Trailer, gate and frame shops keep asking us for a floor-mounted six-axis arc welding robot that reaches a long seam without a track. I want us to build one, about 300 a year. It carries a 4 kg torch at a reach of 1898 mm to the wrist centre, because the cells are already laid out for that. A 10 kg wire feeder rides at the elbow, and a 15 kg wire spool has to turn with the arm.

The base should turn at least 150° each way. The lower arm needs 120° forward and 70° back, the forearm 210° in all, and the wrist has to bend 110° each way. I'd like 140°/s on the three big axes and 250°/s at the wrist, repeating within 0.1 mm. The wrist goes inside frames, so keep its housing under 170 mm wide and 110 mm high. If the control fails at full speed, the three big axes must still be caught at the end of their travel. Total mass stays under 210 kg for the customers' hoists. Expect spatter and grinding dust. It must know its position after weeks unplugged, and a worn harness must come out without lifting the arm off its base.

It stands on four M16 anchors on a 295 mm square, and the torch mounts to ISO 9409-1-31.5-4-M5. The control cabinet is a separate job; it runs on 220 V three-phase behind a 25 A breaker. We're a machine shop with a jobbing foundry next door. We won't have permanent moulds or dies made for this volume, and the mill can't take a piece over 800 mm long; those have to go on the router.

## Design

## What a 1.9 m arm asks of its joints

Stretched level, the flange is 0.745 + 0.993 + 0.088 = 1.826 m from the shoulder, so the torch asks 4 × 9.81 × 1.826 = 72 N m. The links ask far more. I estimate 490 N m at the shoulder, or 570 N m with the feeder, and 120 N m at the elbow.

I set the big axes to 160°/s, reached in half a second (5.6 rad/s²). With about 83 kg m² at the shoulder, acceleration adds 83 × 5.6 = 465 N m, so J2 briefly sees about 1,030 N m.

## Where the weight and the cables go

| Choice | Taken | Alternative | Why it loses |
|---|---|---|---|
| Elbow drive | On the elbow | At the shoulder, with a parallel link | It takes 16.1 kg × 9.81 × 0.745 = 118 N m off J2, but a parallelogram locks before 180° and the forearm needs 210° |
| J2 motor | 1.9 kW, 6 N m | 1.5 kW, 4.8 N m | 4.8 × 141 × 0.85 = 575 N m leaves only 5 N m over the 570 held |
| Wrist motors | In the fork | In the elbow, with nested shafts | It saves only 2 × 0.64 × 9.81 × 0.85 = 11 N m at J2, and needs nested shafts over half a metre long, which J4's turning would drive too |
| Harness at J1 | Loop round a solid reducer | Through a hollow reducer | The motor would move off the axis and need another gear pair |
| Lower arm | Ductile iron | Aluminium | In the same outline it would bend over twice as far |

J2 stands 160 mm ahead of J1 and 450 mm above the floor. The forearm axis lies 145 mm above J3.

## Six drives

Rated torque is motor torque × ratio × efficiency, or the reducer's rating if that is lower.

| Axis | Motor, reduction | Rated / peak, N m | Asked, N m | Motor speed at full joint speed |
|---|---|---|---|---|
| J1 | 1.5 kW, cycloidal 141 | 570 / 1700 | about 580, accelerating | 3,760 rpm at 160°/s |
| J2 | 1.9 kW, cycloidal 141 | 715 / 1700 | 570 held, 1,030 accelerating | 3,760 rpm at 160°/s |
| J3 | 1.5 kW, cycloidal 105 | 410 / 1020 | 120 held, about 235 accelerating | 2,800 rpm at 160°/s |
| J4 | 400 W, belt 1.5, strain wave 50 | 39 / 98 | 15 with the wrist bent | 3,750 rpm at 300°/s |
| J5 | 100 W, belt 1, strain wave 80 | 15 / 29 | 15, with 4 kg at 0.35 m from J5 and the wrist's own weight | 4,000 rpm at 300°/s |
| J6 | 100 W, belt 1, strain wave 50 | 5.4 / 18 | 5 with 4 kg at 0.13 m off-axis | 4,170 rpm at 500°/s |

The large motors may run to 4,500 rpm and the small ones to 5,000. Every motor has a spring-applied brake. The cycloidal reducers' own angular contact pairs are the joint bearings. J4 turns on its reducer's crossed roller bearing, which I estimate sees 240 of its permitted 258 N m when all three big axes accelerate together with the torch's centre at the flange. That limits the acceleration.

## A wrist that fits inside a frame

The two 38 mm motors lie across the fork, one above the other, 39 mm apart. Each drives a belt in its own cheek. The J5 belt turns a strain-wave unit on the bend axis. The J6 belt turns a cross shaft on that same axis, then a mitre pair and the gear in the nose. Bending J5 therefore also turns J6's train, which the controller must correct. The housing is 152 mm wide and 95 mm high.

## Catching a runaway arm

- **J1:** a soft 20 mm steel pin meets a rib on the base at 167°. At about 450 MPa it bends at 20³/6 × 450 = 600 N m. With a 30 mm lever that is 20 kN, and at 188 mm from J1 it holds 3.8 kN m. About 400 J is then gone in 6°. A bent pin is replaced.
- **J2:** polyurethane buffers, 35 × 60 mm, rated 490 J. The arm brings ½ × 83 × 2.79² = 323 J, plus 130 J from its weight over 13°.
- **J3:** buffers of 25 × 45 mm in the shoulder buffers' hard grade, which should take about 490 × 25² × 45 / (35² × 60) = 188 J. I estimate 107 J, or 118 J with the feeder. A softer grade, rated 120 J, would leave only 2 J in hand, too little on an estimate.

These sums leave out a motor that still pushes. At its peak, J2's would add 1,700 × 0.227 = 386 J over the 13°. A cut-off that takes the drives' power away in time, or larger stops, must be worked out for all three axes before release.

## Pieces for 300 a year

Sand casting suits the hollow links, since patterns and cores need no permanent mould. It asks for 1.5° of draft, 3 mm of stock on machined faces and even walls.

| Pieces | Material | Process |
|---|---|---|
| Base, turret, lower arm | Ductile iron | Sand cast, machined |
| Elbow housing, forearm, fork and covers, wrist body, cable duct, connector box | Aluminium A356 | Sand cast, machined |
| Nose, J4 hub, cable sleeve, J6 cartridge, seal rings, caps | Aluminium 6061-T6 | Turned |
| J4 and J5 plates, duct hatch | Aluminium 6061-T6 | Milled |
| Wrist and J4 shafts, trunnion, lock ring, clamp washer, tool flange | Steel C45 | Turned; running journals ground |
| Stop pin | Steel S355 | Turned, left soft |
| Panel, small covers, gland plate, wrist motor plates | Steel DC01 | Laser cut |
| Elbow cover, fork plate | Aluminium 5052-H32 | Laser cut |
| Sleeve guide | Acetal | Milled |
| Grommets | NBR | Cut from sheet |
| Battery board | FR4 | Etched and populated |

The lower arm is 72 + 745 + 60.5 = 878 mm long, so it goes on the router. It is a box with 7 mm walls and windows. Through the windows near mid-length its section modulus is about 80 cm³, so J2's peak of 1,700 N m gives 21 MPa. Tripled at the windows' corners that is 64 MPa, against about 120 MPa of fatigue strength with a cast skin: stiffness sizes it, not strength. Its inside corner chamfers grow from 4 mm at mid-length toward 12 mm at the axes, so the iron freezes toward the risers at the ends.

The forearm is a tube tapering from 84 to 68 mm, with 5 mm walls and four ribs.

Motors, reducers, bearings, seals, belts, pulleys, mitre gears, buffers and connectors are bought.

## Leads through four moving joints

The 26 mm harness loops round the pedestal in the base. The loop's bend has a radius of 88 mm, over three diameters. It leaves through a duct on the turret and crosses J2 and J3 in corrugated conduits 880 and 820 mm long. The wrist leads pass through the hollow J4 drive in a sleeve of 20 mm bore. Their largest plug is 12 × 10 mm, 15.6 mm across its corners, so it also passes the 19 mm mouth of the sleeve's guide. The encoder plugs go first, as the last plug shares the bore with three leads.

Two different sockets, size 16B and 10B, can't be swapped. A battery board behind the panel keeps the encoders' turn counts.

## Building it and getting back in

1. Lay the harness loop in the base, and lower the turret with its J1 and J2 drives. The J1 carrier screws go in from below.
2. Fit the duct, then the lower arm.
3. Build the elbow on a bench and screw it on, then add the forearm and fork.
4. Build the nose with its gear cup meshed in the open. The wave generator enters last, as the nose goes onto the wrist body.
5. Fit the wrist's belts and covers, then the connector box, panel and battery board.

With the duct off, the loop's upper clip is unscrewed from the top of the turret's deck. The lower clip's screw lies under the deck's slot with J1 at 90°. The harness therefore changes with the turret in place.

## Check against the brief

Two changes below are not yet in the model: it lacks the spatter-proof sleeves on the leads, and the drives' cut-off or larger stops.

| Target | Verdict |
|---|---|
| 4 kg at 1898 mm | Reach met: 160 + 745 + 993 mm; 570 of 715 N m held at J2 with the feeder. The load at full acceleration stays open, on J4's bearing. J5 and J6 hold it up to 0.35 m and 0.13 m from their axes, but that bearing then needs a lower acceleration |
| Feeder and spool | Met: four M6 on the elbow, four M8 on the turret |
| Travel 150°; 120°/70°; 210°; 110° | Met: 165°; 135°/80°; 236°; 130° |
| 140 and 250°/s | Met: 160, and 300 or more |
| 0.1 mm repeatability | To be tested |
| Wrist under 170 × 110 mm | Met: 152 × 95 mm |
| End stops on three axes | Not met if a failed control leaves the motors pushing: J2's buffer would face 453 + 386 = 839 J, so the cut-off or larger stops must be added. With the power cut, to be tested; met on estimated energies at J1. J2's buffer has 490 − 453 = 37 J in hand, so the arm's energy must be measured too. The elbow buffer has 188 − 118 = 70 J in hand with the feeder |
| Under 210 kg | Not yet shown: the model states 190 kg, but castings, harness and grease have to be added up and the first robot weighed |
| Spatter and dust | Not yet met: the leads inside the lower arm lie behind open windows, and those on the turret, behind the elbow and to the three large motors lie in the open. All need a wrap-on spatter-proof sleeve between their fixings before release. How it ends at the elbow has to be worked out: the 16 mm bundle already fills the 16 mm gap between J3's motor and the elbow cover. The lip seals, O-rings and sealed covers are to be tested |
| Position kept for weeks | Provided by a 2.4 Ah cell; life to be tested |
| Harness out with the arm in place | Met |
| Anchors and tool flange | Met: 295 mm square; ISO 9409-1-31.5-4-M5 |
| 220 V, 25 A | Met: 5.5 kW of motors, about 17 A |
| No permanent moulds; mill limit | Met by sand casting; only the 878 mm lower arm needs the router, whose accuracy in ductile iron must be proved on a trial casting |

Weak spots still open:

- J4's bearing has 7% in hand while running, and less with a torch centred ahead of the flange. Its load must be worked out again from weighed links and the real torch, and the acceleration set to suit.
- The supplier must confirm the shoulder buffer's 490 J, and the elbow buffer's 188 J in the same grade.
- The wrist axes have no hard stops, only the controller's limits. What a runaway there does to the leads has to be worked out, and stops added if it tears them.
- The first lower arm casting should be sectioned at mid-length to look for porosity.

design.py (build123d, millimetres) builds the pieces and their assembly, and ends with product, the parts list, where each made piece names the folder of its shop programs. Its other words: bodies: what moves as one, the first standing still; joins: how the copies of a body hold; joints: a tree, each at 0 in the pose drawn; couples: gears, screws, belts and cables; cables: drawn only; order: each copy with the way it comes from, and how far; show: about six seconds of the product at work; stands: false if it is held, hung or bolted down; mounted: what a wall, door or bench holds; yearly: how many are made in a year; spec: the ratings, loads, sizes and flows of such a product; drives: what moves each axis; tools: tool points with their payload. Part 1 of 5:

FILE: design.py
import math
from collections import namedtuple
from functools import cache

from build123d import *


# ---- Axes. Each link is drawn in its own frame: x forward, y to the motor side, z up.
SHOULDER_X, SHOULDER_Z = 160, 450
ARM_LENGTH = 745
ELBOW_RISE = 145
FOREARM_LENGTH = 982
FLANGE_X = 88
POSE = dict(J1=-6, J2=3.8, J3=-4.1, J4=-11, J5=0, J6=0)  # from upright: lower arm plumb, forearm level
TRAVEL = dict(J1=(-165, 165), J2=(-80, 135), J3=(-155, 81), J4=(-180, 180), J5=(-130, 130), J6=(-360, 360))

BASE = Location()
TURRET = Rot(0, 0, POSE["J1"])
ARM = TURRET * Pos(SHOULDER_X, 0, SHOULDER_Z) * Rot(0, POSE["J2"], 0)
ELBOW = ARM * Pos(0, 0, ARM_LENGTH) * Rot(0, POSE["J3"], 0)
FOREARM = ELBOW * Pos(0, 0, ELBOW_RISE) * Rot(POSE["J4"], 0, 0)
FORK = FOREARM * Pos(FOREARM_LENGTH, 0, 0)
WRIST = FORK * Rot(0, POSE["J5"], 0)
TOOL = WRIST * Rot(POSE["J6"], 0, 0)

# Turns that point a piece's z along an axis of its link
TO_X, TO_BACK, TO_Y, TO_NEAR, TO_DOWN = Rot(0, 90, 0), Rot(0, -90, 0), Rot(-90, 0, 0), Rot(90, 0, 0), Rot(180, 0, 0)

# ---- Shop standards
DRAFT = 1.5
STOCK, BLEND = 3, 4  # on cast faces that are machined; in cast corners
SLIP = 0.04  # off a pilot's diameter
PRESS, LIGHT_PRESS, K5 = 0.08, 0.02, 0.008  # interference of lip seals; of outer rings and dowels; of ground journals
BOND = 0.06  # play of a bonded seat
CORD, GROOVE_DEPTH, GROOVE_W = 2, 1.6, 2.8  # O-rings are squeezed by a fifth
LEAD_IN = 0.5
EDGE_BREAK = 0.3  # machined edges that a hand meets are broken by so much on the mill, or tumbled; the breaks aren't drawn
NIP = 0.2  # a clamped ring stands so far proud of its seat
PIN_OUT, PIN_PLAY = 4, 0.1  # a clocking pin stands out less than the pilot beside it, and enters a hole so much wider
MARK_D, MARK_L = 3, 5  # zero marks are half-round notches
PITCH = {3: 0.5, 4: 0.7, 5: 0.8, 6: 1, 8: 1.25, 10: 1.5}
TAP_DRILL = {3: 2.5, 4: 3.3, 5: 4.2, 6: 5, 8: 6.8, 10: 8.5}
CLEARANCE = {3: 3.4, 4: 4.5, 5: 5.5, 6: 6.6, 8: 9, 10: 11}
HEAD = {3: 5.5, 4: 7, 5: 8.5, 6: 10, 8: 13, 10: 16}
COUNTERBORE = {3: 6, 4: 8, 5: 9.5, 6: 11, 8: 15, 10: 18}
HEX_KEY = {3: 2.5, 4: 3, 5: 4, 6: 5, 8: 6, 10: 8}
COVER_T, PLATE_T, PANEL_T, GROMMET_T = 2, 3, 4, 4  # sheet gauges
SLIT = 0.5  # lets a grommet open round its leads
Key = namedtuple("Key", "wide long sunk")  # DIN 6885 A
LARGE_KEY, J4_SERVO_KEY, SMALL_KEY = Key(6, 28, 3.5), Key(5, 10, 3), Key(2, 8, 1.2)
J4_SHAFT_KEY = Key(3, 8, 1.5)  # a small key in a shallow seat, as the shaft is hollow


def circle_of(pcd, count, start=0):
    """Points on a bolt circle."""
    return [polar(pcd / 2, start + 360 * k / count) for k in range(count)]


def polar(r, angle):
    return r * math.cos(math.radians(angle)), r * math.sin(math.radians(angle))


def belt_centres(pulleys, teeth):
    """The distance between two pulleys that an endless belt sets."""
    free, step = BELT_PITCH * (teeth - sum(pulleys) / 2), BELT_PITCH * (pulleys[0] - pulleys[1]) / (2 * math.pi)
    return (free + math.sqrt(free**2 - 8 * step**2)) / 4


def corners(x, y):
    return [(x, y), (-x, y), (-x, -y), (x, -y)]


# ---- Servo motors: z along the shaft, flange face at 0, sockets toward -x
Servo = namedtuple("Servo", "frame length pilot pcd screw shaft shaft_length stator flange notch")
LARGE_SERVO = Servo(130, 188, 110, 145, 8, 22, 50, 118, 14, 21.5)
J4_SERVO = Servo(60, 114, 50, 70, 4, 14, 30, 54, 6, 9.2)
WRIST_SERVO = Servo(38, 98, 30, 45, 3, 8, 18, 33, 5, 6.3)
ENCODER_CAP_D, ENCODER_CAP_L, CAP_RIBS = 85, 44, 24
SERVO_GROOVE_Z, CASE_GROOVE_Z = 3, -7.4  # O-rings on the pilots of servos and reducers
POWER_SOCKET, ENCODER_SOCKET = (-86, 0, -156), (-56, 0, -212)  # mouths
LEAD_CONNECTORS = dict(power=0.62, encoder=0.88)  # on the small servos, as shares of their length
KEY_Z = 30  # on the large servos

# ---- Cycloidal reducers: z toward the output, the case's seat at 0; gap: motor face to seat
Cycloid = namedtuple("Cycloid", "flange body output case_pcd case_screw out_pcd out_count spigot gap ratio")
SIZE_80 = Cycloid(189, 160, 140, 174, 8, 108, 12, 70, 54, 141)
SIZE_42 = Cycloid(159, 130, 105, 145, 6, 80, 9, 50, 85, 105)
CASE_SCREWS, CASE_GRIP, CASE_FLANGE_T, CASE_PILOT, CASE_NOSE = 16, 10.5, 19, 14, 27
OUTPUT_Z, OUTPUT_GRIP, SPIGOT_H, PINION_END, GEAR_ROOM = 45, 21, 6, 30, 28
SEAL_W, SEAL_RING_END = 12, 41
DOWEL_D, DOWEL_L = 8, 20
GREASE_R, GREASE_PLUG = 76, 8  # a 15 mm coupler clears the servo

J1_SEAT_Z, J2_SEAT_Y, J3_SEAT_Y = 182, -54, -75
J1_SEAT = Pos(0, 0, J1_SEAT_Z) * TO_DOWN  # on the turret
J2_SEAT = Pos(SHOULDER_X, J2_SEAT_Y, SHOULDER_Z) * TO_NEAR  # on the turret
J3_SEAT = Pos(0, J3_SEAT_Y, 0) * TO_NEAR  # on the elbow
J1_FACE = J1_SEAT * Pos(0, 0, OUTPUT_Z)  # on the base
J2_FACE = Pos(0, J2_SEAT_Y - OUTPUT_Z, 0) * TO_NEAR  # on the lower arm
J3_FACE = Pos(0, J3_SEAT_Y - OUTPUT_Z, ARM_LENGTH) * TO_NEAR  # on the lower arm

# ---- Base
FOOT, FOOT_T, FOOT_R, FOOT_PAD, FOOT_RELIEF = 345, 30, 25, 72, 3
BASE_PARTING = 12
ANCHORS, ANCHOR_D, ANCHOR_SPOT = corners(147.5, 147.5), 18, 34  # for M16 anchor bolts
FOOT_PINS, FOOT_PIN_D = [(150, 112), (150, -112)], 12
LIFTING_HOLES, LIFTING_THREAD = corners(110, 157), 10  # DIN 580 eye bolts turn clear of the drum and the anchors
LIFTING_RECESS = (16, 5)  # under each lifting hole; it sinks a clamping screw's head while the feet are milled
DRUM_R, DRUM_TOP, DRUM_INSIDE, DRUM_FLOOR = 164, 173, 148, 16
LIP_R, LIP_TOP = 154, 180  # labyrinth lip
PEDESTAL_R, PEDESTAL_INSIDE, PEDESTAL_TOP = 80, 67, J1_SEAT_Z - OUTPUT_Z
NECK_X, NECK_W, NECK_TOP, NECK_RIB_TOP = -208, 248, 127, 166
NECK_RIB_W, NECK_RIB_CROWN, NECK_RIB_SLOPE = 66, 26, 30  # J1's stop pin meets the rib at 167 degrees either way, and bends over its shoulder
SHELF, SHELF_Z = (114, DRUM_INSIDE + 6, 180, 258), (168, 176)  # radii and angles; it carries the J1 loop's upper run where the bend never comes
WAY_W, WAY_H, WAY_Z = 190, 84, 69  # cable way through the neck
DRAIN_Z, DRAIN_HOLE_D = 66, 12  # J1's used grease leaves by a tube to the panel
BOX_SCREWS = [(y, WAY_Z + z) for y, z in corners(109, 36)]

# ---- Connector box and panel; the panel's sizes are (y, z)
BOX_BACK, BOX_W, BOX_H, BOX_Z, BOX_WALL, BOX_FRONT_T = -292, 296, 158, 90, 5, 8
PANEL_X, PANEL_W, PANEL_H = -260, 278, 140
PANEL_SCREWS = [(y, z) for y in (-131, 0, 131) for z in (-62, 62)]
PANEL_LAND = 6  # the ledge that the panel is sealed on
Socket = namedtuple("Socket", "at long cutout screws lever contacts")  # bulkhead housings; their single levers face away from each other
MOTOR_SOCKET = Socket((-84, 0), 113, (35, 86), corners(16, 51.5), -1, (4, 10))  # size 16B
SIGNAL_SOCKET = Socket((-28, 0), 93, (35, 65), corners(16, 41.5), 1, (6, 7))  # size 10B
SOCKETS, SOCKET_W, LEVER_OUT = (MOTOR_SOCKET, SIGNAL_SOCKET), 43, 15
USER_SOCKET, DRAIN_UNION, EARTH_STUD = (34, -34), (34, -2), (34, 36)
BATTERY_AT, BATTERY_OPENING, BATTERY_COVER = (86, 0), (56, 80), (72, 102)
BATTERY_COVER_SCREWS = corners(28, 46)
BOARD, BOARD_R, BOARD_T, BOARD_HOLES, STANDOFF_H = (50, 74), 2, 1.6, corners(20, 32), 12
BATTERY_PLUGS, CELL_X = [(19.5, 8.5 * (k - 2.5)) for k in range(6)], 5  # one for each encoder
PANEL = Location(Plane((PANEL_X, 0, BOX_Z), (0, 1, 0), (1, 0, 0)))  # z points into the box

# ---- Turret
TURRET_R, SKIRT_Z, SKIRT_INSIDE, DECK_Z, DECK_T = 165, 176, 156, 234, 12
HOUSING_R, MOTOR_RECESS_R, J1_PAD, J1_PAD_R = 97, 88, 139, 40
BRACKET = [(70, 209), (171, 209, 20), (204, 230, 20), (229, 276, 30), (256, 437), (SHOULDER_X, SHOULDER_Z), (70, 414)]
BRACKET_Y, BRACKET_FACET = 68, 15
BRACKET_SLOPE = [(BRACKET_Y, 358), (26, 558)]  # (y, z) of the motor side
BRACKET_POCKET, POCKET_Y = [(110, 292, 10), (260, 292), (260, 390), (110, 390)], (-31, 27)
LEDGE = {-48: [(118, 316), (203, 230), (171, 211), (116, 211)], -100: [(118, 278), (172, 223), (160, 213), (117, 213)]}
HOUSING_FLAT = 67  # lets the J1 servo down past it
EYE = [(HOUSING_FLAT + 1, 470), (HOUSING_FLAT + 1, 594, 22), (190, 536), (150, 470)]
EYE_HOLE, EYE_T = [(80, 500, 5), (80, 573, 9), (134, 548, 3)], 14
GUARD = [(-40, 120), (31, 120), (62, 56), (79, 62), (41, 133), (-40, 133)]  # wall that carries the wire spool
GUARD_TOP, GUARD_BOSSES, GUARD_BOSS_D, GUARD_BOSS_Y, GUARD_BOSS_TAPER = 339, [(x, 286 + z) for x, z in corners(18, 28)], 20, 138, 5
LUG_X, LUG_W, LUG_Z = 188, 36, (184, 232)
# J1's stop is a soft pin that bends at 600 N m, 30 above the rib's shoulder. It holds the turret back with 3.8 kN m, and takes the 370 J of the
# stretched arm and its rotor at full speed in 35 degrees of bend, or 6 of J1; a bent pin is changed
STOP_PIN_D, STOP_PIN_TIP, STOP_PIN_SEAT, STOP_PIN_OUT = 20, 14, 40, 40
STOP_SCREW, STOP_SCREW_Z, STOP_GROOVE = (6, 6), 21, (19, 7)  # the groove keeps the screw's burr off the seat
# J2's stops are hard polyurethane buffers, which the arm's lug meets at -82 and 137 degrees. Each stops the stretched arm from full speed
STOP_BUFFER, STOP_BUFFER_STUD, STOP_BUFFER_R, STOP_BUFFER_Y = (35, 60), (8, 10), 115.5, -75
STOP_ANGLES, STOP_BACK = (217, 277), 50  # the lug lies square on a buffer at these angles, so far from its seat
STOP_SEAT, STOP_BLOCK_Y = (96, 136), (-50, -93)  # each seat's ends, from the J2 axis
STOP_RIB = [(117, 297), (117, 255), (140, 255)]  # carries the buffers' block down to the ledge
MARK_PAD = (36, 26, 168)  # wide, high, radius
DECK_SLOT = [(-151, -42, 18), (-101, -52, 10), (-101, 48, 10), (-151, 42, 14)]

# ---- Cable duct on the turret
DUCT = [(-98, 58), (-156, 58), (-156, 78, 4), (-210, 78, 8), (-220, -8, 60), (-200, -77, 8), (-143, -101, 8), (-88, -173, 25), (40, -173), (40, -92),
        (-60, -92, 12), (-98, -55, 12)]
DUCT_ROOM = [(-105, 51), (-163, 51), (-163, 70, 3), (-203, 70, 4), (-213, -7, 55), (-194, -71, 4), (-138, -95, 10), (-84, -166, 20), (40, -166), (40, -99),
             (-63, -99, 16), (-105, -58, 16)]
DUCT_BOTTOM, DUCT_STEP, DUCT_TOP, DUCT_WALL, DUCT_POCKET_WALL, DUCT_THREAD = 186, 217, 269, 5, 6.5, 11
DUCT_EXIT = [(-152, DECK_Z), (-105, DECK_Z), (-105, DUCT_TOP - DUCT_WALL, 6), (-152, DUCT_TOP - DUCT_WALL, 6)]  # the harness leaves here
GROMMET_Y, GROMMET_HOLE_AT = 56, (-128.5, 249)
DUCT_TABS, DUCT_TAB_T, DUCT_TAB_GRIP = [(-83, 36), (-83, -34), (-24, -81)], 8, 6  # each tab is spot-faced for its screw's head
OUTLET_AT, OUTLET_LEAN, OUTLET_TILT, OUTLET_W, OUTLET_Y = (60, -173, 271), 28, 22, 88, (-173, -92)
FLAP = [(34, 305), (126, 256), (132, 292), (138, 362), (80, 398)]
FLAP_T = 6
FLAP_NOTCH = [(50, 365), (79, 326), (114, 295), (114, 240), (145, 240), (145, 400), (50, 400)]  # clears J2's stop and the turret's ledge
OUTLET = Pos(OUTLET_AT) * Rot(0, OUTLET_LEAN, 0) * Rot(OUTLET_TILT, 0, 0)  # the slanted top face
OUTLET_PLATE, OUTLET_HOLE, OUTLET_D = (86, 76), (0, 32), 40
OUTLET_SCREWS = [(-38, 68), (38, 68)]
SIDE_COVER = [(6, 219, 3), (80, 219, 3), (96, 250, 3), (22, 289, 3), (6, 260, 3)]
SIDE_OPENING = [(24, 233, 4), (68, 233, 4), (74, 250, 3), (32, 272, 3), (24, 262, 3)]
SIDE_COVER_SCREWS = [(15, 225), (75, 225), (87, 243), (19, 274), (29, 257), (61, 238)]
HATCH = Pos(-171.5, -89, DUCT_BOTTOM) * Rot(0, 0, -math.degrees(math.atan2(24, 57))) * Rot(90 - DRAFT, 0, 0) * Pos(0, 42, 0)
HATCH_SIZE, HATCH_RECESS, HATCH_SCREWS = (44, 74, 4), (28, 46, 2.5), [(0, -31), (0, 31)]

# ---- Lower arm
ARM_R, ARM_TOP_R, ARM_BOW, ARM_EASE = 72, 60.5, -15, 0.5
ARM_OUTER, ARM_INNER, ARM_WALL, ARM_EDGE = -168, -96, 7, 6
ARM_PARTING = (ARM_OUTER + ARM_INNER) / 2
ARM_ROOM = (94, 650)
ARM_CORNER, ARM_END_CORNER = 4, 12  # the inside corners' chamfers grow from mid-length to both axes, so the iron freezes toward the risers
WINDOW_W, WINDOW_R, WINDOW_X = 66, 18, -10
OUTER_WINDOWS, OUTER_WINDOW_L = (300, 474), 118
INNER_WINDOWS = [193 + 124 * k for k in range(4)]
ELBOW_RELIEF_R = 87
SHOULDER_LUG, SHOULDER_LUG_Y = (101, 123, 59, 130), -69  # radii and angles; top
ELBOW_LUG, ELBOW_LUG_Y = (88, 111, -118, -85), SHOULDER_LUG_Y  # its ends are cut back to the seats of J3's buffers
# J3's stops are hard polyurethane buffers on this lug, which the elbow's dog meets 2 degrees past either end of the range
ELBOW_BUFFER, ELBOW_BUFFER_STUD, ELBOW_BUFFER_R = (25, 45), (6, 10), 97.5
ELBOW_STOP_ANGLES, ELBOW_STOP_BACK = (-129, -74), 25  # the dog lies square on a buffer squeezed to half at these angles, so far from its seat
J3_MARK_ANGLE = -95  # J3's zero marks, on the lug and on the elbow's rim
Cap = namedtuple("Cap", "d sunk well")
SHOULDER_CAP, ELBOW_CAP, PORT_CAP, CAP_T = Cap(132, 18, 128), Cap(106, 8, 100), Cap(37, 5, 33), 7
CAP_GROOVE_Z, CAP_HOLE_D = -3.5, 3  # an O-ring holds each cap; a hook draws a large one out, and a screw in its middle the port's

# ---- Harness fixings: z leaves the face, the bundle runs along y
WHOLE_BUNDLE, ARM_BUNDLE, ELBOW_BUNDLE, WRIST_BUNDLE = 26, 21, 16, 12  # the leads that pass J1, J2, J3 and J4
LARGE_CLIP, SMALL_CLIP = WHOLE_BUNDLE + 2, ARM_BUNDLE  # the large ones grip the J1 loop's sleeve
CLIP_W, CLIP_BAND, CLIP_LEG, CLIP_PAD, CLIP_NUT = 15, 2.5, 2, 6, 4
LOOP_R, LOOP_PAD = 130, 2  # the J1 loop fills the ring from the base's floor to the turret's deck
BASE_CLIP = Pos(0, -LOOP_R, DRUM_FLOOR + LOOP_PAD) * Rot(0, 0, 90)  # with J1 at 90 degrees its screw lies under the deck's slot
DECK_CLIP = Rot(0, 0, 222) * Pos(LOOP_R, 0, DECK_Z - DECK_T - LOOP_PAD) * TO_DOWN * Rot(0, 0, 180)  # screwed from the top of the deck
CLIP_CHEEK = (18, 6, 4)  # one on each side of the deck clip's foot keeps it from turning
ARM_CLIP = Pos(-30, ARM_OUTER + ARM_WALL + CLIP_PAD, INNER_WINDOWS[-1] - 19) * TO_Y
CONDUIT_D = 28.5  # corrugated conduit, size 23, carries the leads across J2 and J3
CLAMP_FOOT, CLAMP_FOOT_T, CLAMP_BAND, CLAMP_SCREWS = (60, 20), 5, 3.5, [(-23, 0), (23, 0)]
CLAMP_FLAT_X = -82  # milled on the back of the J3 seat
GUARD_CLAMP = Pos(-5, GUARD[0][1], 283) * TO_NEAR * Rot(0, 0, -30)  # where the J2 loop starts
ARM_CLAMP = Pos(WINDOW_X - 5, ARM_INNER, INNER_WINDOWS[-1] - 49) * TO_Y  # where the J3 loop starts
ELBOW_CLAMP = Location(Plane((CLAMP_FLAT_X, -24, 0), (0, -1, 0), (-1, 0, 0)))  # where it ends
GLAND_SEAT = Pos(WINDOW_X, ARM_INNER - ARM_WALL + 1, INNER_WINDOWS[0]) * TO_Y  # the J2 loop ends in a gland, on a plate in the lowest window
GLAND_PLATE, GLAND_SCREWS, GLAND_LUGS = (WINDOW_W - 3, WINDOW_W - 3, WINDOW_R), corners(21, 21), corners(24, 24)
GLAND_THREAD, GLAND_D, GLAND_H, GLAND_BARREL, GLAND_NUT = 32, 36, 28, 10, (36, 4)
EARTH_SPOT, EARTH_WASHER = 20, (5.3, 10, 0.6)  # earth points are spot-faced and masked
BASE_EARTH = Pos(-112, 30, DRUM_FLOOR + CLIP_PAD) * Rot(0, 0, 180)
ARM_EARTH = Pos(WINDOW_X + 20, ARM_OUTER + ARM_WALL + CLIP_PAD, INNER_WINDOWS[0]) * TO_Y * Rot(0, 0, 180)

# ---- Elbow housing
ELBOW_BACK, ELBOW_BOX_FRONT, ELBOW_FRONT = -56, 133, 196
BARREL_R, ELBOW_WALL, DISC_R = 64, 9, 85
ELBOW_BOX = [(-63, 72, 4), (117, 72, 5), (117, 160, 14), (24, 203.5), (-63, ELBOW_RISE)]  # (y, z)
ELBOW_ROOM = [(-54, 83, 6), (108, 83, 4), (108, 154, 8), (20, 195), (-54, ELBOW_RISE)]
ELBOW_WEB = [(-50, 78), (134, 84), (74, -41), (0, 0), (-50, 66)]
ELBOW_WEB_Y, GUSSET_Y, J3_PAD_R, J3_PAD_DEPTH = 20, 50, 50, 12
WEB_POCKET, WEB_POCKET_Y = [(60, 62), (150, 62), (150, -14), (60, -14)], (-38, 8)
PORT, PORT_BOSS_D, PORT_Y, PORT_DEPTH = (0, 143), 60, -73, 24
FEEDER_PADS, FEEDER_PAD, FEEDER_TOP, FEEDER_HOLE_Y = (-42, 106), (20, 62), 211, 22
DOG, DOG_POCKET = (80, 110, 22, 61), (86, 100, 27, 56)  # radii and angles; each end of the dog meets one of J3's buffers
DOG_Y, DOG_POCKET_DEPTH = -93, 20
ELBOW_COVER_SCREWS = [(-58, 84), (-58, 142), (-30, 196), (30, 195.5), (100, 162.5), (112, 88), (10, 79.2)]  # (y, z)
ELBOW_INLET, ELBOW_INLET_SIZE = (-50, 52), (36, 30)  # cable notch in the floor, which the cover closes
INLET_GROMMET_Z, INLET_HOLE_AT = 75, (-45, 52)

# ---- J4 drive
J4_SEAT_X, J4_BULKHEAD_T, J4_BORE = 148, 14, 115
J4_UNIT = dict(flange=114, flange_t=9, pcd=102, body=90, depth=27.5, output=76, face=24, out_pcd=57, bore=29, input=47, in_pcd=40, end=-33.5)
J4_SCREWS, J4_RATIO = 12, 50
HUB_X, HUB_D, HUB_SEAL_D, HUB_STEP, HUB_GRIP, J4_SEAL_W = 197, 113, 95, 14, 14, 8
SLEEVE_D, SLEEVE_BORE, SLEEVE_END, SLEEVE_FRONT = 23, 20, -27, 187
SLEEVE_JOURNAL, SLEEVE_ENDS, SLEEVE_PRESS, SLEEVE_PLAY = 22.5, (7, 18), 0.05, 0.2  # both ends are turned: the front is pressed into the hub, the tail runs in a guide
GUIDE = [(-31, -30, 7), (19, -17, 14), (19, 17, 14), (-31, 30, 7)]  # (y, z) from the J4 axis
GUIDE_T, GUIDE_SEAT, GUIDE_BORE, GUIDE_MOUTH = 10, 5.5, 19, 4  # its rounded mouth is narrower than the sleeve, and takes the leads' side load
GUIDE_POSTS, GUIDE_POST_H = [(-24, 22), (-24, -22)], 20  # outside the belt, with the side port between them
J4_PLATE_X, J4_PLATE_T, J4_BEARING = 8, 10, (30, 42, 7)
J4_PLATE = [(-50, 86, 8), (106, 86, 3), (106, 150, 8), (44, 179, 10), (-10, 188, 20), (-50, 166, 15)]
J4_PLATE_SCREWS = [(-42, 94), (26, 94), (52, 168), (-38, 165)]
J4_PLATE_DOWELS, PLATE_DOWEL, PLATE_DOWEL_SEAT = [(-29, 94), (39, 172)], (6, 16), 10  # keep the shaft's tail bearing on the reducer's axis
J4_PLATE_WAY, J4_PLATE_WAY_D = (-8, 100), 20
J4_POST, J4_POST_H = (34, 127), 30  # inside the belt's loop, so that the belt comes off over the unplugged wrist connectors
CONNECTOR, CONNECTOR_AT, CONNECTOR_EAR_T = (42, 14, 11), (29, 9), 3  # a block of three sockets, for J4, J5 and J6
PLUG_PITCH, PLUG_OUT, PLUGS = 13.5, 9, dict(power=(10, 10), encoder=(12, 10))  # each plug passes through the sleeve
BELT_PITCH, BELT_W, PULLEY_W, PULLEY_FLANGE_T = 3, 9, 10.6, 1  # HTD 3M
J4_PULLEYS, J4_BELT_TEETH, J4_BELT_ANGLE, J4_BELT_X = (48, 32), 94, -21.5, -12
J4_BELT_C = belt_centres(J4_PULLEYS, J4_BELT_TEETH)
J4_MOTOR_AT = polar(J4_BELT_C, J4_BELT_ANGLE)  # (y, z) from the J4 axis
J4_AXIS = Location(Plane((0, 0, ELBOW_RISE), (0, 1, 0), (1, 0, 0)))  # on the elbow; z along the forearm

# ---- Forearm
ROOT_R, ROOT_T, ROOT_PCD, ROOT_SPIGOT, COUNTERSINK_D = 61, 17, 104, 80, 11.2
ROOT_SCREWS = [polar(ROOT_PCD / 2, 90 * k + a) for k in range(4) for a in (22.5, 45, 67.5)]
TUBE_R, RIB_R, RIB_T, TUBE_WALL = (42, 34), (58, 42), 14, 5
RIB_END, TIP_X, NECK_GROOVE = 762, 779, (4, 1.5)  # the groove sets the neck off from the ribbed tube
TIP_PCD, TIP_SCREWS, TIP_SPIGOT, TIP_BORE, TIP_T = 55, 6, 44, 34, 24
TIP_GROMMET_X, GROMMET_SQUEEZE = TIP_X - 12, 0.6
SMALL_DOWEL_D, SMALL_DOWEL_L = 4, 12

# ---- Wrist fork and its covers; x from the wrist centre
FORK_BACK, FORK_SLOT, FORK_KNEE = -202, -105, -91
FORK_H, FORK_R, FORK_Y, CHEEK_Y, FORK_RIM = 47.5, 42.5, 54, 40.5, 9.5
TRAY_Y, FORK_CORE_R = 47, 26
MOTOR_ROOM, MOTOR_ROOM_H = (-191, -113), 41
FORK_WINDOW, FORK_PLATE, FORK_PLATE_SCREWS = (67, 61), (78, 88), corners(26, 37)  # (y, z)
COVER_Y, COVER_BACK_Y, COVER_RAMP, COVER_ROOF, COVER_SEAT = 70, 76, (-122, -90), 4, 66
COVER_SCREWS = [(x, side * z) for x, z in ((-195, 40), (FORK_KNEE, 41), (8, 35.2)) for side in (1, -1)]

# ---- Wrist drives
WRIST_PULLEY, WRIST_BELT_TEETH, WRIST_BELT_Y = 24, 115, 58.6
WRIST_BELT_C = belt_centres((WRIST_PULLEY, WRIST_PULLEY), WRIST_BELT_TEETH)
WRIST_MOTOR_Z = 19.5
WRIST_MOTOR_X = -math.sqrt(WRIST_BELT_C**2 - WRIST_MOTOR_Z**2)
MOTOR_PLATE_SLOTS = [(33, 8), (33, -8), (48, 0)]  # from the motor's axis
J5_UNIT = dict(body=62, length=22, pcd=54, pilot=44, output=45, face=25, out_pcd=33, generator=(6, 12), bore=10, in_pcd=23)
J5_PLATE_T, J5_PLATE_GRIP, J5_SPIGOT, J5_RECESS = 5, 3, 3, (34, 1)  # the recess clears the shaft's flange
J5_FLANGE_D, J5_FLANGE_T, J5_ROOM = 30, 4, J5_UNIT["body"] + 1
J5_PLATE_SCREWS = [(x, z) for x in (-40, -60) for z in (-22, 22)]
J5_RATIO, J6_RATIO = 80, 50
BODY_BOLTS = [polar(J5_UNIT["out_pcd"] / 2, 67.5 + 45 * k) for k in range(6)]
BODY_R, BODY_Y, BODY_FRONT, BODY_SEAT_Y, GEAR_BORE = 39, 39.5, 40, 22, 24
BODY_SIDE_Y = CHEEK_Y - 2  # its sides run clear of the cast cheeks
BEARING_SHOULDER = 13  # behind a 688's outer ring; in the wrist body it is the reamed datum that sets the second side true to the first
WRIST_PORTS, WRIST_PLUG = (-14, 7), 6  # y of the grease inlet and outlet in the body's back
TRUNNION_BEARING, SHAFT_BEARING, FLANGE_BEARING = (45, 58, 7), (8, 16, 5), (25, 41, 8)
TRUNNION_END, TRUNNION_GRIP, SHAFT_SEAL = 49.5, 10, (8, 14, 4)
MITRE_TEETH, MITRE_R, MITRE_TOE, MITRE_BACK, MITRE_BORE = 20, 10, 7, 18, 6  # module 1
SPLINE_X, SPLINE_D, SPLINE_W, SPLINE_PCD, SPLINE_HEADS_X = 36, 50, 6, 44, 32.5  # the circular spline is screwed to the nose from behind
CARTRIDGE_X, CARTRIDGE_D, CARTRIDGE_FLANGE_X, CARTRIDGE_T, CARTRIDGE_PCD = 20, 38, 29, 3, 31
CUP_L, CUP_D, CUP_BOSS, CUP_BORE, CUP_PCD, CUP_FLOOR, CUP_ROOM, WASHER_T = 18.5, 35.3, 23, 11, 17, 3, 38, 3
CUP_DOWEL, CUP_DOWELS = (3, 12), circle_of(18.5, 2, 30)  # they pass J6's torque if the screws' friction doesn't
SPLINE_SCREWS, CUP_SCREWS, CARTRIDGE_SCREWS = circle_of(SPLINE_PCD, 6, 30), circle_of(CUP_PCD, 6), circle_of(CARTRIDGE_PCD, 4, 45)
FLANGE_BEARING_X = SPLINE_X + SPLINE_W + CUP_L + WASHER_T

# ---- Nose and tool flange
NOSE_R, NOSE_STEP, NOSE_D, NOSE_END, NOSE_PCD, NOSE_SCREWS, NOSE_GRIP = 38, 50, 52, 76.5, 64, 8, 6.5
NOSE_HOLES = circle_of(NOSE_PCD, NOSE_SCREWS, 22.5)
NOSE_SEAL = (30, 37, 4)
LOCK_THREAD, LOCK_PITCH, LOCK_SLOT, LOCK_RELIEF = 44, 1, (4, 1.5), 1.5  # the ring that clamps the flange's bearing and holds its seal
# The journal ends 0.1 short of its ring, whose width scatters by 0.06, so the washer nips every bearing of a lot. The cup's screws get 0.6 N m
# and thread locker: they clamp the ring with 6 kN, and the washer stays flat within 0.04
NOSE_SHOULDER, JOURNAL_NIP = 36, 0.1
FLANGE_D = 46
ISO_PILOT, ISO_RECESS, ISO_DEPTH, ISO_PCD, ISO_PIN = 40, 20, 6, 31.5, 5  # ISO 9409-1-31.5-4-M5


# ---- Features that many pieces share. Holes go into -z of the current locations.
UP, DOWN = (Align.CENTER, Align.CENTER, Align.MIN), (Align.CENTER, Align.CENTER, Align.MAX)


def side(y):
    """The plane across the arm at y, with sizes (x, z); it faces -y."""
    return Plane.XZ.offset(-y)


def level(z):
    return Plane.XY.offset(z)


def outline(points, plane=Plane.XY):
    """A face from corners (u, v) or (u, v, radius)."""
    with BuildSketch() as sketch:
        with BuildLine():
            Polyline(*[p[:2] for p in points], close=True)
        make_face()
        for u, v, radius in [p for p in points if len(p) > 2]:
            fillet(sketch.vertices().sort_by_distance((u, v, 0))[0], radius)
    return facing_up(sketch.face(), plane)


def facing_up(face, plane):
    return plane * (face if face.normal_at().Z > 0 else -face)


def sector(inner, outer, start, end, plane, corner=2):
    """A piece of a ring between two angles."""
    with BuildSketch() as sketch:
        with BuildLine():
            arcs = [CenterArc((0, 0), r, start, end - start) for r in (inner, outer)]
            Line(arcs[0] @ 0, arcs[1] @ 0)
            Line(arcs[0] @ 1, arcs[1] @ 1)
        make_face()
        fillet(sketch.vertices(), corner)
    return facing_up(sketch.face(), plane)


def rounded(width, height, radius, plane=Plane.XY, at=(0, 0)):
    return outline([(at[0] + u, at[1] + v, radius) for u, v in corners(width / 2, height / 2)], plane)


def disc(radius, plane=Plane.XY, at=(0, 0)):
    return plane * Pos(*at) * Face(Wire.make_circle(radius))


def slot(at, d, travel, angle=0):
    with BuildSketch() as sketch:
        with Locations(at):
            SlotCenterToCenter(travel, d, rotation=angle)
    return sketch.face()


def grown(face, amount):
    bigger = Face(face.outer_wire().offset_2d(amount))
    return bigger if bigger.normal_at().dot(face.normal_at()) > 0 else -bigger


def drafted(face, ahead, behind, mode=Mode.ADD):
    """Extrudes a face both ways from the parting, with draft."""
    for amount in (ahead, -behind):
        if amount:
            extrude(face, amount, taper=DRAFT, mode=mode)


def cornered(profile):
    """A turned profile (r, z) or (r, z, chamfer) as plain points."""
    points = []
    for k, (r, z, *size) in enumerate(profile):
        for other in (profile[k - 1], profile[(k + 1) % len(profile)]) if size else ():
            share = size[0] / math.dist((r, z), other[:2])
            points.append((r + (other[0] - r) * share, z + (other[1] - z) * share))
        points += [] if size else [(r, z)]
    return points


def turned(profile, at=Location(), mode=Mode.ADD):
    """Revolves a profile about the z of a location."""
    revolve(at * outline(cornered(profile), Plane.XZ), Axis.Z.located(at), mode=mode)


def bore(d, depth, lead_in=0):
    Cylinder(d / 2, depth, align=DOWN, mode=Mode.SUBTRACT)
    if lead_in:
        Cone(d / 2, d / 2 + lead_in, lead_in, align=DOWN, mode=Mode.SUBTRACT)


def faced(d, stock):
    """Takes off what stands above the current locations."""
    Cylinder(d / 2, stock, align=UP, mode=Mode.SUBTRACT)


def drilled(at, points, d, depth, lead_in=0):
    with Locations(at), Locations(*points):
        bore(d, depth, lead_in)


def tapped(at, points, m, depth):
    """Threads of that depth, drilled three pitches deeper."""
    drilled(at, points, m, depth)
    drilled(at, points, TAP_DRILL[m], depth + 3 * PITCH[m])


def counterbored(at, points, m, grip, above):
    """Screw holes whose heads bear at the location."""
    drilled(at, points, CLEARANCE[m], grip + 1)
    with Locations(at), Locations(*points):
        faced(COUNTERBORE[m], above)


CENTRE = [(0, 0)]
Threads = namedtuple("Threads", "at points m depth")


def dowel_at(size):
    return [polar(size.out_pcd / 2, 180 / size.out_count)]


def dowel_hole(face, size):
    """Takes a carrier's dowel, once the spigot has entered."""
    return face * TO_DOWN, [(x, -y) for x, y in dowel_at(size)], DOWEL_D + PIN_PLAY, PIN_OUT + 2, LEAD_IN


def motor_screws(servo):
    return circle_of(servo.pcd, 4, 45)


def case_screws(size):
    return circle_of(size.case_pcd, CASE_SCREWS, 180 / CASE_SCREWS)


def output_screws(size):
    return circle_of(size.out_pcd, size.out_count)


def clip_screw(d):
    """The screw's place on a clip for a bundle of that diameter."""
    return [(d / 2 + CLIP_BAND + 7, 0)]


def clip_thread(at, d):
    return Threads(at, clip_screw(d), 5, 7.5)


def clamp_threads(at):
    return Threads(at, CLAMP_SCREWS, 5, 8.5)


def earth_thread(at):
    return Threads(at, CENTRE, 5, 7.5)


def zero_mark(at, p, long=MARK_L):
    """A notch that runs down an edge from a face."""
    return at, [p], MARK_D, long


def on_back(x, points, m, depth):
    """Threads at points (y, z) in a face that looks backward."""
    return Threads(Pos(x, 0, 0) * TO_BACK, [(z, y) for y, z in points], m, depth)


def case_threads(seat, size):
    return Threads(seat, case_screws(size), size.case_screw, 17)


def servo_threads(seat, size):
    return Threads(seat * Pos(0, 0, -size.gap) * TO_DOWN, motor_screws(LARGE_SERVO), LARGE_SERVO.screw, 18)


def clip_pad(at, d):
    """A pad under a clip, left standing by a core."""
    extrude(rounded(d / 2 + 30, CLIP_W + 6, 6, Plane(at).offset(-CLIP_PAD - 1), (d / 4 + 4, 0)), CLIP_PAD + 1, mode=Mode.SUBTRACT)


def earth_pad(at):
    """A boss for an earth point, left standing by a core."""
    extrude(disc(EARTH_SPOT / 2 - 2, Plane(at).offset(-CLIP_PAD - 1)), CLIP_PAD + 3, mode=Mode.SUBTRACT)


def earth_point(at):
    with Locations(at):
        faced(EARTH_SPOT, STOCK)
    tapped(*earth_thread(at))


def reducer_core(size):
    """The cored room between a servo and its reducer, in the seat's coordinates."""
    pilot, body = LARGE_SERVO.pilot / 2 - STOCK, size.body / 2 - STOCK
    return [(0, -size.gap - STOCK), (pilot, -size.gap - STOCK), (pilot, -GEAR_ROOM), (body - 2, -GEAR_ROOM), (body, STOCK), (0, STOCK)]


def reducer_seat(seat, size):
    """Pilots and threads for a reducer's case and its servo."""
    drilled(seat, CENTRE, size.body, CASE_PILOT + 2, 1)
    drilled(servo_threads(seat, size).at, CENTRE, LARGE_SERVO.pilot, size.gap - GEAR_ROOM + 1, 1)
    tapped(*case_threads(seat, size))
    tapped(*servo_threads(seat, size))


def carrier_seat(face, size, radius, stock):
    """Face, spigot, dowel hole and grease outlet for a reducer's carrier, which lies on the face's -z side."""
    spigot, seat = (size.spigot - SLIP) / 2, face * TO_DOWN
    turned([(0, SPIGOT_H), (spigot, SPIGOT_H, 1), (spigot, 0), (radius, 0), (radius, stock), (0, stock)], seat, Mode.SUBTRACT)
    drilled(face * Pos(0, 0, OUTPUT_GRIP), output_screws(size), CLEARANCE[10], OUTPUT_GRIP)
    drilled(*dowel_hole(face, size))
    drilled(face * Pos(0, 0, OUTPUT_GRIP), CENTRE, GREASE_PLUG, OUTPUT_GRIP + SPIGOT_H)


def spigot_stock(face, size):
    """The cast boss that a carrier's spigot is cut from."""
    extrude(disc(size.spigot / 2 + STOCK, Plane(face * TO_DOWN)), SPIGOT_H + STOCK, taper=2 * DRAFT)


def blend(part, *places, radius=BLEND):
    """Fillets the inside corners that lie nearest to the places."""
    fillet([min(part.edges(), key=lambda edge: edge.distance_to(p)) for p in places], radius)


# ---- Castings. The corners that the joints' moments pass through are blended; the patternmaker lays the small fillets in the others
# The foundry stress relieves the iron ones and treats the four aluminium links to T6; these treatments have no step of their own


# ---- Base
@cache
def base_outside():
    parting = level(BASE_PARTING)
    with BuildPart() as neck:
        back = NECK_X - STOCK - 2.5
        drafted(outline([(back, -NECK_W / 2), (-90, -NECK_W / 2), (-90, NECK_W / 2), (back, NECK_W / 2)], parting), NECK_TOP - BASE_PARTING, 0)
        fillet(neck.faces().sort_by(Axis.Z)[-1].edges().sort_by(SortBy.LENGTH)[:2], 6)
        drafted(disc(DRUM_R, parting), LIP_TOP + STOCK - BASE_PARTING, 0)
        blend(neck, (-DRUM_R, 0, NECK_TOP))
    with BuildPart() as base:
        drafted(rounded(FOOT, FOOT, FOOT_R, parting), FOOT_T - BASE_PARTING, BASE_PARTING - FOOT_RELIEF)
        fillet(base.faces().sort_by(Axis.Z)[-1].edges(), 3)
        for at in corners((FOOT - FOOT_PAD) / 2 - 1, (FOOT - FOOT_PAD) / 2 - 1):
            drafted(rounded(FOOT_PAD, FOOT_PAD, FOOT_R - 1, level(FOOT_RELIEF), at), 0, FOOT_RELIEF + STOCK)
        for at in LIFTING_HOLES:
            extrude(disc(LIFTING_RECESS[0] / 2, level(LIFTING_RECESS[1]), at), -LIFTING_RECESS[1] - STOCK, taper=-2 * DRAFT, mode=Mode.SUBTRACT)
        drafted(disc(DRUM_R, parting), LIP_TOP + STOCK - BASE_PARTING, 0)
        blend(base, (DRUM_R, 0, FOOT_T))
        add(neck.part)
        rib = [(NECK_X - 2.4, NECK_RIB_W / 2 + 15), (-180, NECK_RIB_W / 2, 30), (-140, NECK_RIB_W / 2 + 15)]
        with BuildPart():
            drafted(outline([(x, -y, *r) for x, y, *r in rib] + rib[::-1], level(NECK_TOP - 2)), NECK_RIB_TOP - NECK_TOP + 2, 0)
            for way in (1, -1):
                split(bisect_by=Plane(Pos(0, way * NECK_RIB_CROWN / 2, NECK_RIB_TOP) * Rot(-way * NECK_RIB_SLOPE, 0, 0)), keep=Keep.BOTTOM)
        turned([(0, 160), (1.2, 161), (2, 190), (0, 190)], Pos(0, -DRUM_R + 3.5), Mode.SUBTRACT)  # zero mark
    return base.part


@cache
def base_room():
    """The ring that the harness loops in, the way to it, and the pedestal's hollow."""
    top, ceiling = LIP_TOP + STOCK, PEDESTAL_TOP - OUTPUT_GRIP - 2
    with BuildPart() as room:
        ring = [(PEDESTAL_R + 3, DRUM_FLOOR, 6), (DRUM_INSIDE, DRUM_FLOOR, 6), (DRUM_INSIDE, top), (0, top), (0, PEDESTAL_TOP + SPIGOT_H + STOCK),
                (SIZE_80.spigot / 2 + STOCK, PEDESTAL_TOP + SPIGOT_H + STOCK), (SIZE_80.spigot / 2 + STOCK + 1, PEDESTAL_TOP + STOCK),
                (PEDESTAL_R, PEDESTAL_TOP + STOCK)]
        revolve(outline(ring, Plane.XZ), Axis.Z)
        extrude(rounded(WAY_W, WAY_H, 12, Plane.YZ.offset(NECK_X - 2 * STOCK), (0, WAY_Z)), -NECK_X - 96)
        revolve(outline([(0, FOOT_RELIEF), (PEDESTAL_INSIDE + 3, FOOT_RELIEF), (PEDESTAL_INSIDE, ceiling, 3), (0, ceiling)], Plane.XZ), Axis.Z)
        with BuildPart(mode=Mode.SUBTRACT):
            extrude(sector(*SHELF, level(SHELF_Z[1]), 8), -20)
            revolve(outline([(0, SHELF_Z[0]), (DRUM_INSIDE + 1, SHELF_Z[0], 2 * BLEND), (DRUM_INSIDE + 1, 0), (0, 0)], Plane.XZ), Axis.Z, mode=Mode.SUBTRACT)
        clip_pad(BASE_CLIP, LARGE_CLIP)
        earth_pad(BASE_EARTH)
    return room.part


BOX_THREADS, BASE_CLIP_THREAD = on_back(NECK_X, BOX_SCREWS, 6, 14), clip_thread(BASE_CLIP, LARGE_CLIP)

DRAIN_HOLE = (Pos(-PEDESTAL_R - 3, 0, DRAIN_Z) * TO_BACK, CENTRE, DRAIN_HOLE_D, 22)


@cache
def make_base():
    with BuildPart() as base:
        add(base_outside())
        add(base_room(), mode=Mode.SUBTRACT)
        extrude(rounded(2 * FOOT, 2 * FOOT, 1), -STOCK - 1, mode=Mode.SUBTRACT)
        turned([(140, LIP_TOP), (LIP_R, LIP_TOP), (LIP_R, DRUM_TOP), (170, DRUM_TOP), (170, 190), (140, 190)], mode=Mode.SUBTRACT)
        carrier_seat(J1_FACE, SIZE_80, PEDESTAL_R + 5, 10)
        with Locations(J1_FACE * Pos(0, 0, OUTPUT_GRIP)), Locations(*output_screws(SIZE_80), *CENTRE):
            faced(COUNTERBORE[10], 5)
        drilled(Pos(0, 0, FOOT_T), ANCHORS, ANCHOR_D, FOOT_T)
        drilled(Pos(0, 0, FOOT_T), ANCHORS, ANCHOR_SPOT, 2)
        drilled(Pos(0, 0, FOOT_T), LIFTING_HOLES, LIFTING_THREAD, FOOT_T)
        drilled(Pos(0, 0, FOOT_T), FOOT_PINS, FOOT_PIN_D, FOOT_T)
        extrude(rounded(2 * NECK_W, 2 * NECK_W, 1, Plane.YZ.offset(NECK_X)), -2 * STOCK, mode=Mode.SUBTRACT)
        tapped(*BOX_THREADS)
        tapped(*BASE_CLIP_THREAD)
        earth_point(BASE_EARTH)
        drilled(*DRAIN_HOLE)
    return base.part


# ---- Connector box
def box_plan(x):
    return rounded(BOX_W, BOX_H, 7, Plane.YZ.offset(x), (0, BOX_Z))


@cache
def box_outside():
    with BuildPart() as box:
        drafted(box_plan(BOX_BACK), NECK_X + STOCK - BOX_BACK, 0)
    return box.part


@cache
def box_room():
    with BuildPart() as room:
        floor = NECK_X - BOX_FRONT_T - 2
        drafted(rounded(BOX_W - 2 * BOX_WALL, BOX_H - 2 * BOX_WALL, 6, Plane.YZ.offset(BOX_BACK), (0, BOX_Z)), floor - BOX_BACK, 0)
        fillet(room.faces().sort_by(Axis.X)[-1].edges(), 3)
        for y, z in PANEL_SCREWS:  # pillars under the panel
            reach = (y * 1.05, BOX_Z + z * 1.1)
            extrude(rounded(16 + 0.1 * abs(y), 16 + 0.2 * abs(z), 7, Plane.YZ.offset(PANEL_X - 2), reach), floor - PANEL_X + 2, mode=Mode.SUBTRACT)
        with BuildSketch(Plane(PANEL).offset(-2)):  # the ledge that the panel is sealed on
            Rectangle(BOX_W, BOX_H)
            RectangleRounded(PANEL_W - 2 * PANEL_LAND, PANEL_H - 2 * PANEL_LAND, 4, mode=Mode.SUBTRACT)
        extrude(amount=BOX_WALL + 2, mode=Mode.SUBTRACT)
        extrude(rounded(WAY_W, WAY_H, 12, Plane.YZ.offset(floor - 1), (0, WAY_Z)), NECK_X + STOCK - floor + 1)
    return room.part


PANEL_SEAT_THREADS = Threads(PANEL * Rot(0, 180, 0), PANEL_SCREWS, 4, 10)
BOX_HEADS = Pos(NECK_X - BOX_FRONT_T, 0, 0) * TO_BACK


@cache
def make_connector_box():
    with BuildPart() as box:
        add(box_outside())
        add(box_room(), mode=Mode.SUBTRACT)
        extrude(rounded(2 * BOX_W, 2 * BOX_W, 1, Plane.YZ.offset(NECK_X)), STOCK + 1, mode=Mode.SUBTRACT)
        extrude(rounded(PANEL_W + 2, PANEL_H + 2, 8, Plane(PANEL)), -STOCK, mode=Mode.SUBTRACT)
        tapped(*PANEL_SEAT_THREADS)
        counterbored(BOX_HEADS, BOX_THREADS.points, BOX_THREADS.m, BOX_FRONT_T, 4)
    return box.part


# ---- Turret
STOP_BLOCK_AT = Pos(SHOULDER_X, STOP_BLOCK_Y[0], SHOULDER_Z) * TO_NEAR
STOP_SEATS = [STOP_BLOCK_AT * Rot(0, 0, angle) * Pos(0, -end * STOP_BACK) * Rot(end * (DRAFT - 90), 0, 0) for angle, end in zip(STOP_ANGLES, (-1, 1))]  # drafted
STOP_BUFFER_AT = [at * Pos(STOP_BUFFER_R, end * (STOP_BUFFER_Y - STOP_BLOCK_Y[0])) for at, end in zip(STOP_SEATS, (-1, 1))]
J1_GREASE = Threads(Pos(0, 0, DECK_Z), [(8, -GREASE_R)], GREASE_PLUG, 26)
J2_GREASE = Threads(servo_threads(J2_SEAT, SIZE_80).at, [polar(GREASE_R, angle) for angle in (-90, -76)], GREASE_PLUG, 28)  # inlet and vent


def stop_block(y):
    """The block between the J2 buffers, with its rib."""
    rear, front = ([(p.X, p.Z) for p in ((at * Pos(r, 0)).position for r in STOP_SEAT)] for at in STOP_SEATS)
    return outline([(*p, 2) for p in rear] + STOP_RIB + [front[1], (*front[0], 2)], side(y))


@cache
def shoulder_bracket():
    near = -J2_SEAT_Y + STOCK
    with BuildPart() as bracket:
        drafted(outline(BRACKET, side(0)), near - 2, BRACKET_Y)
        facet = {y: [(x - cut, z + cut * (z < 240)) for x, z, *_ in BRACKET[1:4]] + [(261 - cut, 470), (300, 470), (300, 180), (171, 180)]
                 for y, cut in ((BRACKET_Y - BRACKET_FACET - 4, -1), (BRACKET_Y + 1, BRACKET_FACET + 3))}
        loft([outline(points, side(y)) for y, points in facet.items()], ruled=True, mode=Mode.SUBTRACT)
        drafted(disc(HOUSING_R, side(0), (SHOULDER_X, SHOULDER_Z)), near, BRACKET_Y - 1)
        extrude(outline([(50, -80), (HOUSING_FLAT + 2.2, -80), (HOUSING_FLAT, 0), (HOUSING_FLAT + 2.2, 80), (50, 80)], level(400)), 100, mode=Mode.SUBTRACT)
        (low_y, low_z), (top_y, top_z) = BRACKET_SLOPE
        extrude(outline([(low_y, low_z), (top_y, top_z), (90, top_z), (90, low_z - 100)], Plane.YZ), 300, mode=Mode.SUBTRACT)
        turned([(0, STOCK), (MOTOR_RECESS_R - 1, STOCK), (MOTOR_RECESS_R + 1.5, 80), (0, 80)], Pos(SHOULDER_X, 0, SHOULDER_Z) * TO_Y, Mode.SUBTRACT)
        loft([outline(points, side(y)) for y, points in LEDGE.items()], ruled=True)
        drafted(stop_block(STOP_BLOCK_Y[0]), STOP_BLOCK_Y[0] - STOP_BLOCK_Y[1], 0)
        rib = STOP_RIB[-1][0]
        blend(bracket, (rib + 30, -near, 262), (rib, -near, 300), (rib, STOP_BUFFER_Y, 280), radius=BLEND - 1)
    with BuildPart() as eye:
        drafted(outline(EYE, side(0)), EYE_T / 2, EYE_T / 2)
        for way in (1, -1):
            extrude(outline(EYE_HOLE, side(0)), way * EYE_T, taper=-DRAFT, mode=Mode.SUBTRACT)
        extrude(disc(HOUSING_R - 4, side(20), (SHOULDER_X, SHOULDER_Z)), 40, mode=Mode.SUBTRACT)
    return bracket.part + eye.part


@cache
def turret_outside():
    low, pad = SKIRT_Z - STOCK, J1_SEAT_Z + SIZE_80.gap + STOCK
    with BuildPart() as turret:
        revolve(outline([(0, low), (TURRET_R, low), (TURRET_R, DECK_Z, 3), (0, DECK_Z)], Plane.XZ), Axis.Z)
        add(shoulder_bracket())
        extrude(outline(GUARD, level(DECK_Z)), GUARD_TOP - DECK_Z)
        rear, near, far, (ledge, _) = BRACKET[0][0], J2_SEAT_Y, BRACKET_Y, LEDGE[min(LEDGE)][0]
        blend(turret, *[(x, y, DECK_Z) for x, y in ((rear, far / 2), (rear, near / 2), (rear + 20, near), (ledge, near - 20))])
        blend(turret, (ledge, far, DECK_Z), (GUARD[3][0] - 3, far, DECK_Z + 50), *[(x, y, DECK_Z) for x, y in ((60, 97), (0, GUARD[-1][1]))])
        blend(turret, (0, GUARD[0][1], DECK_Z))
        extrude(disc(LARGE_SERVO.frame / 2, level(DECK_Z)), pad - DECK_Z)  # the J1 servo's pad
        for at in motor_screws(LARGE_SERVO):
            extrude(disc(9, level(DECK_Z), at), pad - DECK_Z)
        fillet(turret.edges().filter_by(Axis.Y).sort_by_distance((GUARD[0][0], 126, GUARD_TOP))[0], 14)
        for at in GUARD_BOSSES:
            extrude(disc(GUARD_BOSS_D / 2, side(GUARD[-1][1]), at), GUARD[-1][1] - GUARD_BOSS_Y - 2, taper=GUARD_BOSS_TAPER)
        extrude(rounded(2 * LUG_W + 10, LUG_W, LUG_W / 2 - 1, level(LUG_Z[0]), (LUG_X - LUG_W / 2 - 5, 0)), LUG_Z[1] - LUG_Z[0])
        wide, high, radius = MARK_PAD
        middle = (0, SKIRT_Z + 5 + high / 2)
        extrude(rounded(wide, high, 3, side(radius - 10), middle), -10, taper=5)
        for y, way in ((radius, 1), (-TURRET_R, -1)):  # zero marks
            extrude(rounded(2.5, high - 6, 1, side(y), middle), way * 1.5, taper=10, mode=Mode.SUBTRACT)
    return turret.part


@cache
def bracket_pocket():
    with BuildPart() as pocket:
        extrude(outline(BRACKET_POCKET, side(POCKET_Y[1])), POCKET_Y[1] - POCKET_Y[0])
        fillet(pocket.edges().filter_by(Axis.X), 5)
        extrude(disc(HOUSING_R + 6, side(50), (SHOULDER_X, SHOULDER_Z)), 100, mode=Mode.SUBTRACT)
    return pocket.part


@cache
def turret_room():
    """The room under the deck, the harness's slot and the two gear rooms."""
    low, seat = SKIRT_Z - STOCK, J1_SEAT_Z - STOCK
    with BuildPart() as room:
        inside = SKIRT_INSIDE - STOCK
        revolve(outline([(0, low), (inside, low), (inside, DECK_Z - DECK_T, 5), (HOUSING_R + 1, DECK_Z - DECK_T, 5), (HOUSING_R, seat), (0, seat)], Plane.XZ), Axis.Z)
        extrude(outline(DECK_SLOT, level(DECK_Z)), -DECK_T - 8)
        clip_pad(DECK_CLIP, LARGE_CLIP)
        (screw, _), = clip_screw(LARGE_CLIP)
        for way in (1, -1):
            cheek = rounded(*CLIP_CHEEK[:2], 2, Plane(DECK_CLIP).offset(-LOOP_PAD), (screw + 4, way * (CLIP_W + CLIP_CHEEK[1] + 2) / 2))
            extrude(cheek, LOOP_PAD + CLIP_CHEEK[2], mode=Mode.SUBTRACT)
        turned(reducer_core(SIZE_80), J1_SEAT)
        turned(reducer_core(SIZE_80), J2_SEAT)
        for at, points, _, depth in (J1_GREASE, J2_GREASE):  # bays that the grease holes open into
            for p in points:
                extrude(disc(7, Plane(at).offset(2 - depth), p), -9)
    return room.part


def j1_pad_core():
    """The corners' centres of the J1 servo's machined pad."""
    return outline(corners(J1_PAD / 2 - J1_PAD_R, J1_PAD / 2 - J1_PAD_R), level(J1_SEAT_Z + SIZE_80.gap))


TAB_THREADS = Threads(Pos(0, 0, DECK_Z), DUCT_TABS, 6, 12)
DECK_CLIP_HEAD = DECK_CLIP * Pos(*clip_screw(LARGE_CLIP)[0], DECK_CLIP.position.Z - DECK_Z) * TO_DOWN
STOP_BUFFER_THREADS = [Threads(at, CENTRE, STOP_BUFFER_STUD[0], STOP_BUFFER_STUD[1] + 2) for at in STOP_BUFFER_AT]
SPOOL_THREADS = Threads(Pos(0, GUARD_BOSS_Y, 0) * TO_Y, [(x, -z) for x, z in GUARD_BOSSES], 8, 10)
STOP_PIN_HOLE = (Pos(LUG_X, 0, LUG_Z[0]) * TO_DOWN, CENTRE, STOP_PIN_D, STOP_PIN_SEAT)
STOP_SCREW_THREAD = Threads(Pos(LUG_X + LUG_W / 2, 0, LUG_Z[0] + STOP_SCREW_Z) * TO_X, CENTRE, STOP_SCREW[0], 10)
J2_MARK = zero_mark(J2_SEAT, (0, HOUSING_R - 1.5), 2 * MARK_L)


@cache
def make_turret():
    with BuildPart() as turret:
        add(turret_outside())
        add([turret_room(), bracket_pocket()], mode=Mode.SUBTRACT)
        turned([(0, J1_SEAT_Z), (105, J1_SEAT_Z), (105, LIP_TOP + 3), (SKIRT_INSIDE, LIP_TOP + 3), (SKIRT_INSIDE, SKIRT_Z), (170, SKIRT_Z), (170, 170),
                (0, 170)],
               mode=Mode.SUBTRACT)
        extrude(grown(j1_pad_core(), J1_PAD_R), STOCK + 1, mode=Mode.SUBTRACT)
        with Locations(J2_SEAT):
            faced(2 * HOUSING_R + 2, STOCK + 1)
        with Locations(J2_SEAT * Pos(0, 0, -SIZE_80.gap) * TO_DOWN):
            faced(2 * MOTOR_RECESS_R - 6, STOCK + 1)
        for seat in (J1_SEAT, J2_SEAT):
            reducer_seat(seat, SIZE_80)
        with Locations(SPOOL_THREADS.at), Locations(*SPOOL_THREADS.points):
            faced(GUARD_BOSS_D + 4, STOCK)
        drilled(*STOP_PIN_HOLE, 1)
        for holes in (J1_GREASE, J2_GREASE, STOP_SCREW_THREAD, J2_MARK):
            drilled(*holes)
        for holes in (TAB_THREADS, SPOOL_THREADS, clamp_threads(GUARD_CLAMP), *STOP_BUFFER_THREADS):
            tapped(*holes)
        with Locations(DECK_CLIP_HEAD):
            CounterSinkHole(CLEARANCE[5] / 2, COUNTERSINK_D / 2, DECK_Z - DECK_CLIP.position.Z, 90)
    return turret.part


# ---- Cable duct
@cache
def duct_plan():
    with BuildPart() as duct:
        drafted(outline(DUCT, level(DUCT_BOTTOM)), DUCT_TOP - DUCT_BOTTOM, 0)
    return duct.part


def outlet_block(inset):
    lean = Plane(Pos(OUTLET_AT) * Rot(0, OUTLET_LEAN, 0))
    depth = OUTLET_Y[1] - OUTLET_Y[0]
    with BuildPart() as block:
        extrude(rounded(OUTLET_W - 2 * inset, depth - 2 * inset, 2, lean.offset(-95), (0, depth / 2)), 140)
        extrude(outline([(-5 + inset, DUCT_STEP), (60, DUCT_STEP), (60, DUCT_TOP - 9), (-5 + inset, DUCT_TOP - 9)], side(OUTLET_Y[0] + inset)), -20)
        split(bisect_by=Plane(OUTLET).offset(-inset), keep=Keep.BOTTOM)
        split(bisect_by=level(DUCT_STEP + 0.6 * inset), keep=Keep.TOP)
    return block.part


@cache
def duct_outside():
    with BuildPart() as duct:
        add(duct_plan())
        extrude(outline([(-146, -106), (-120, -85), (60, -85), (60, -190), (-146, -190)], level(DUCT_STEP)), DUCT_BOTTOM - DUCT_STEP, mode=Mode.SUBTRACT)
        add(outlet_block(0))
        extrude(outline(FLAP, side(OUTLET_Y[1] + FLAP_T - 1)), FLAP_T)
        extrude(outline(FLAP_NOTCH, side(-80)), 20, mode=Mode.SUBTRACT)
        for x, y in DUCT_TABS:
            extrude(rounded(36, 36, 9, level(DECK_Z), (x - 8 * (x < y), y - 8 * (y < x))), DUCT_TAB_T)
        with Locations((0, 0, DECK_Z)):
            Cylinder(TURRET_R + 2, DECK_Z, align=DOWN, mode=Mode.SUBTRACT)
    return duct.part
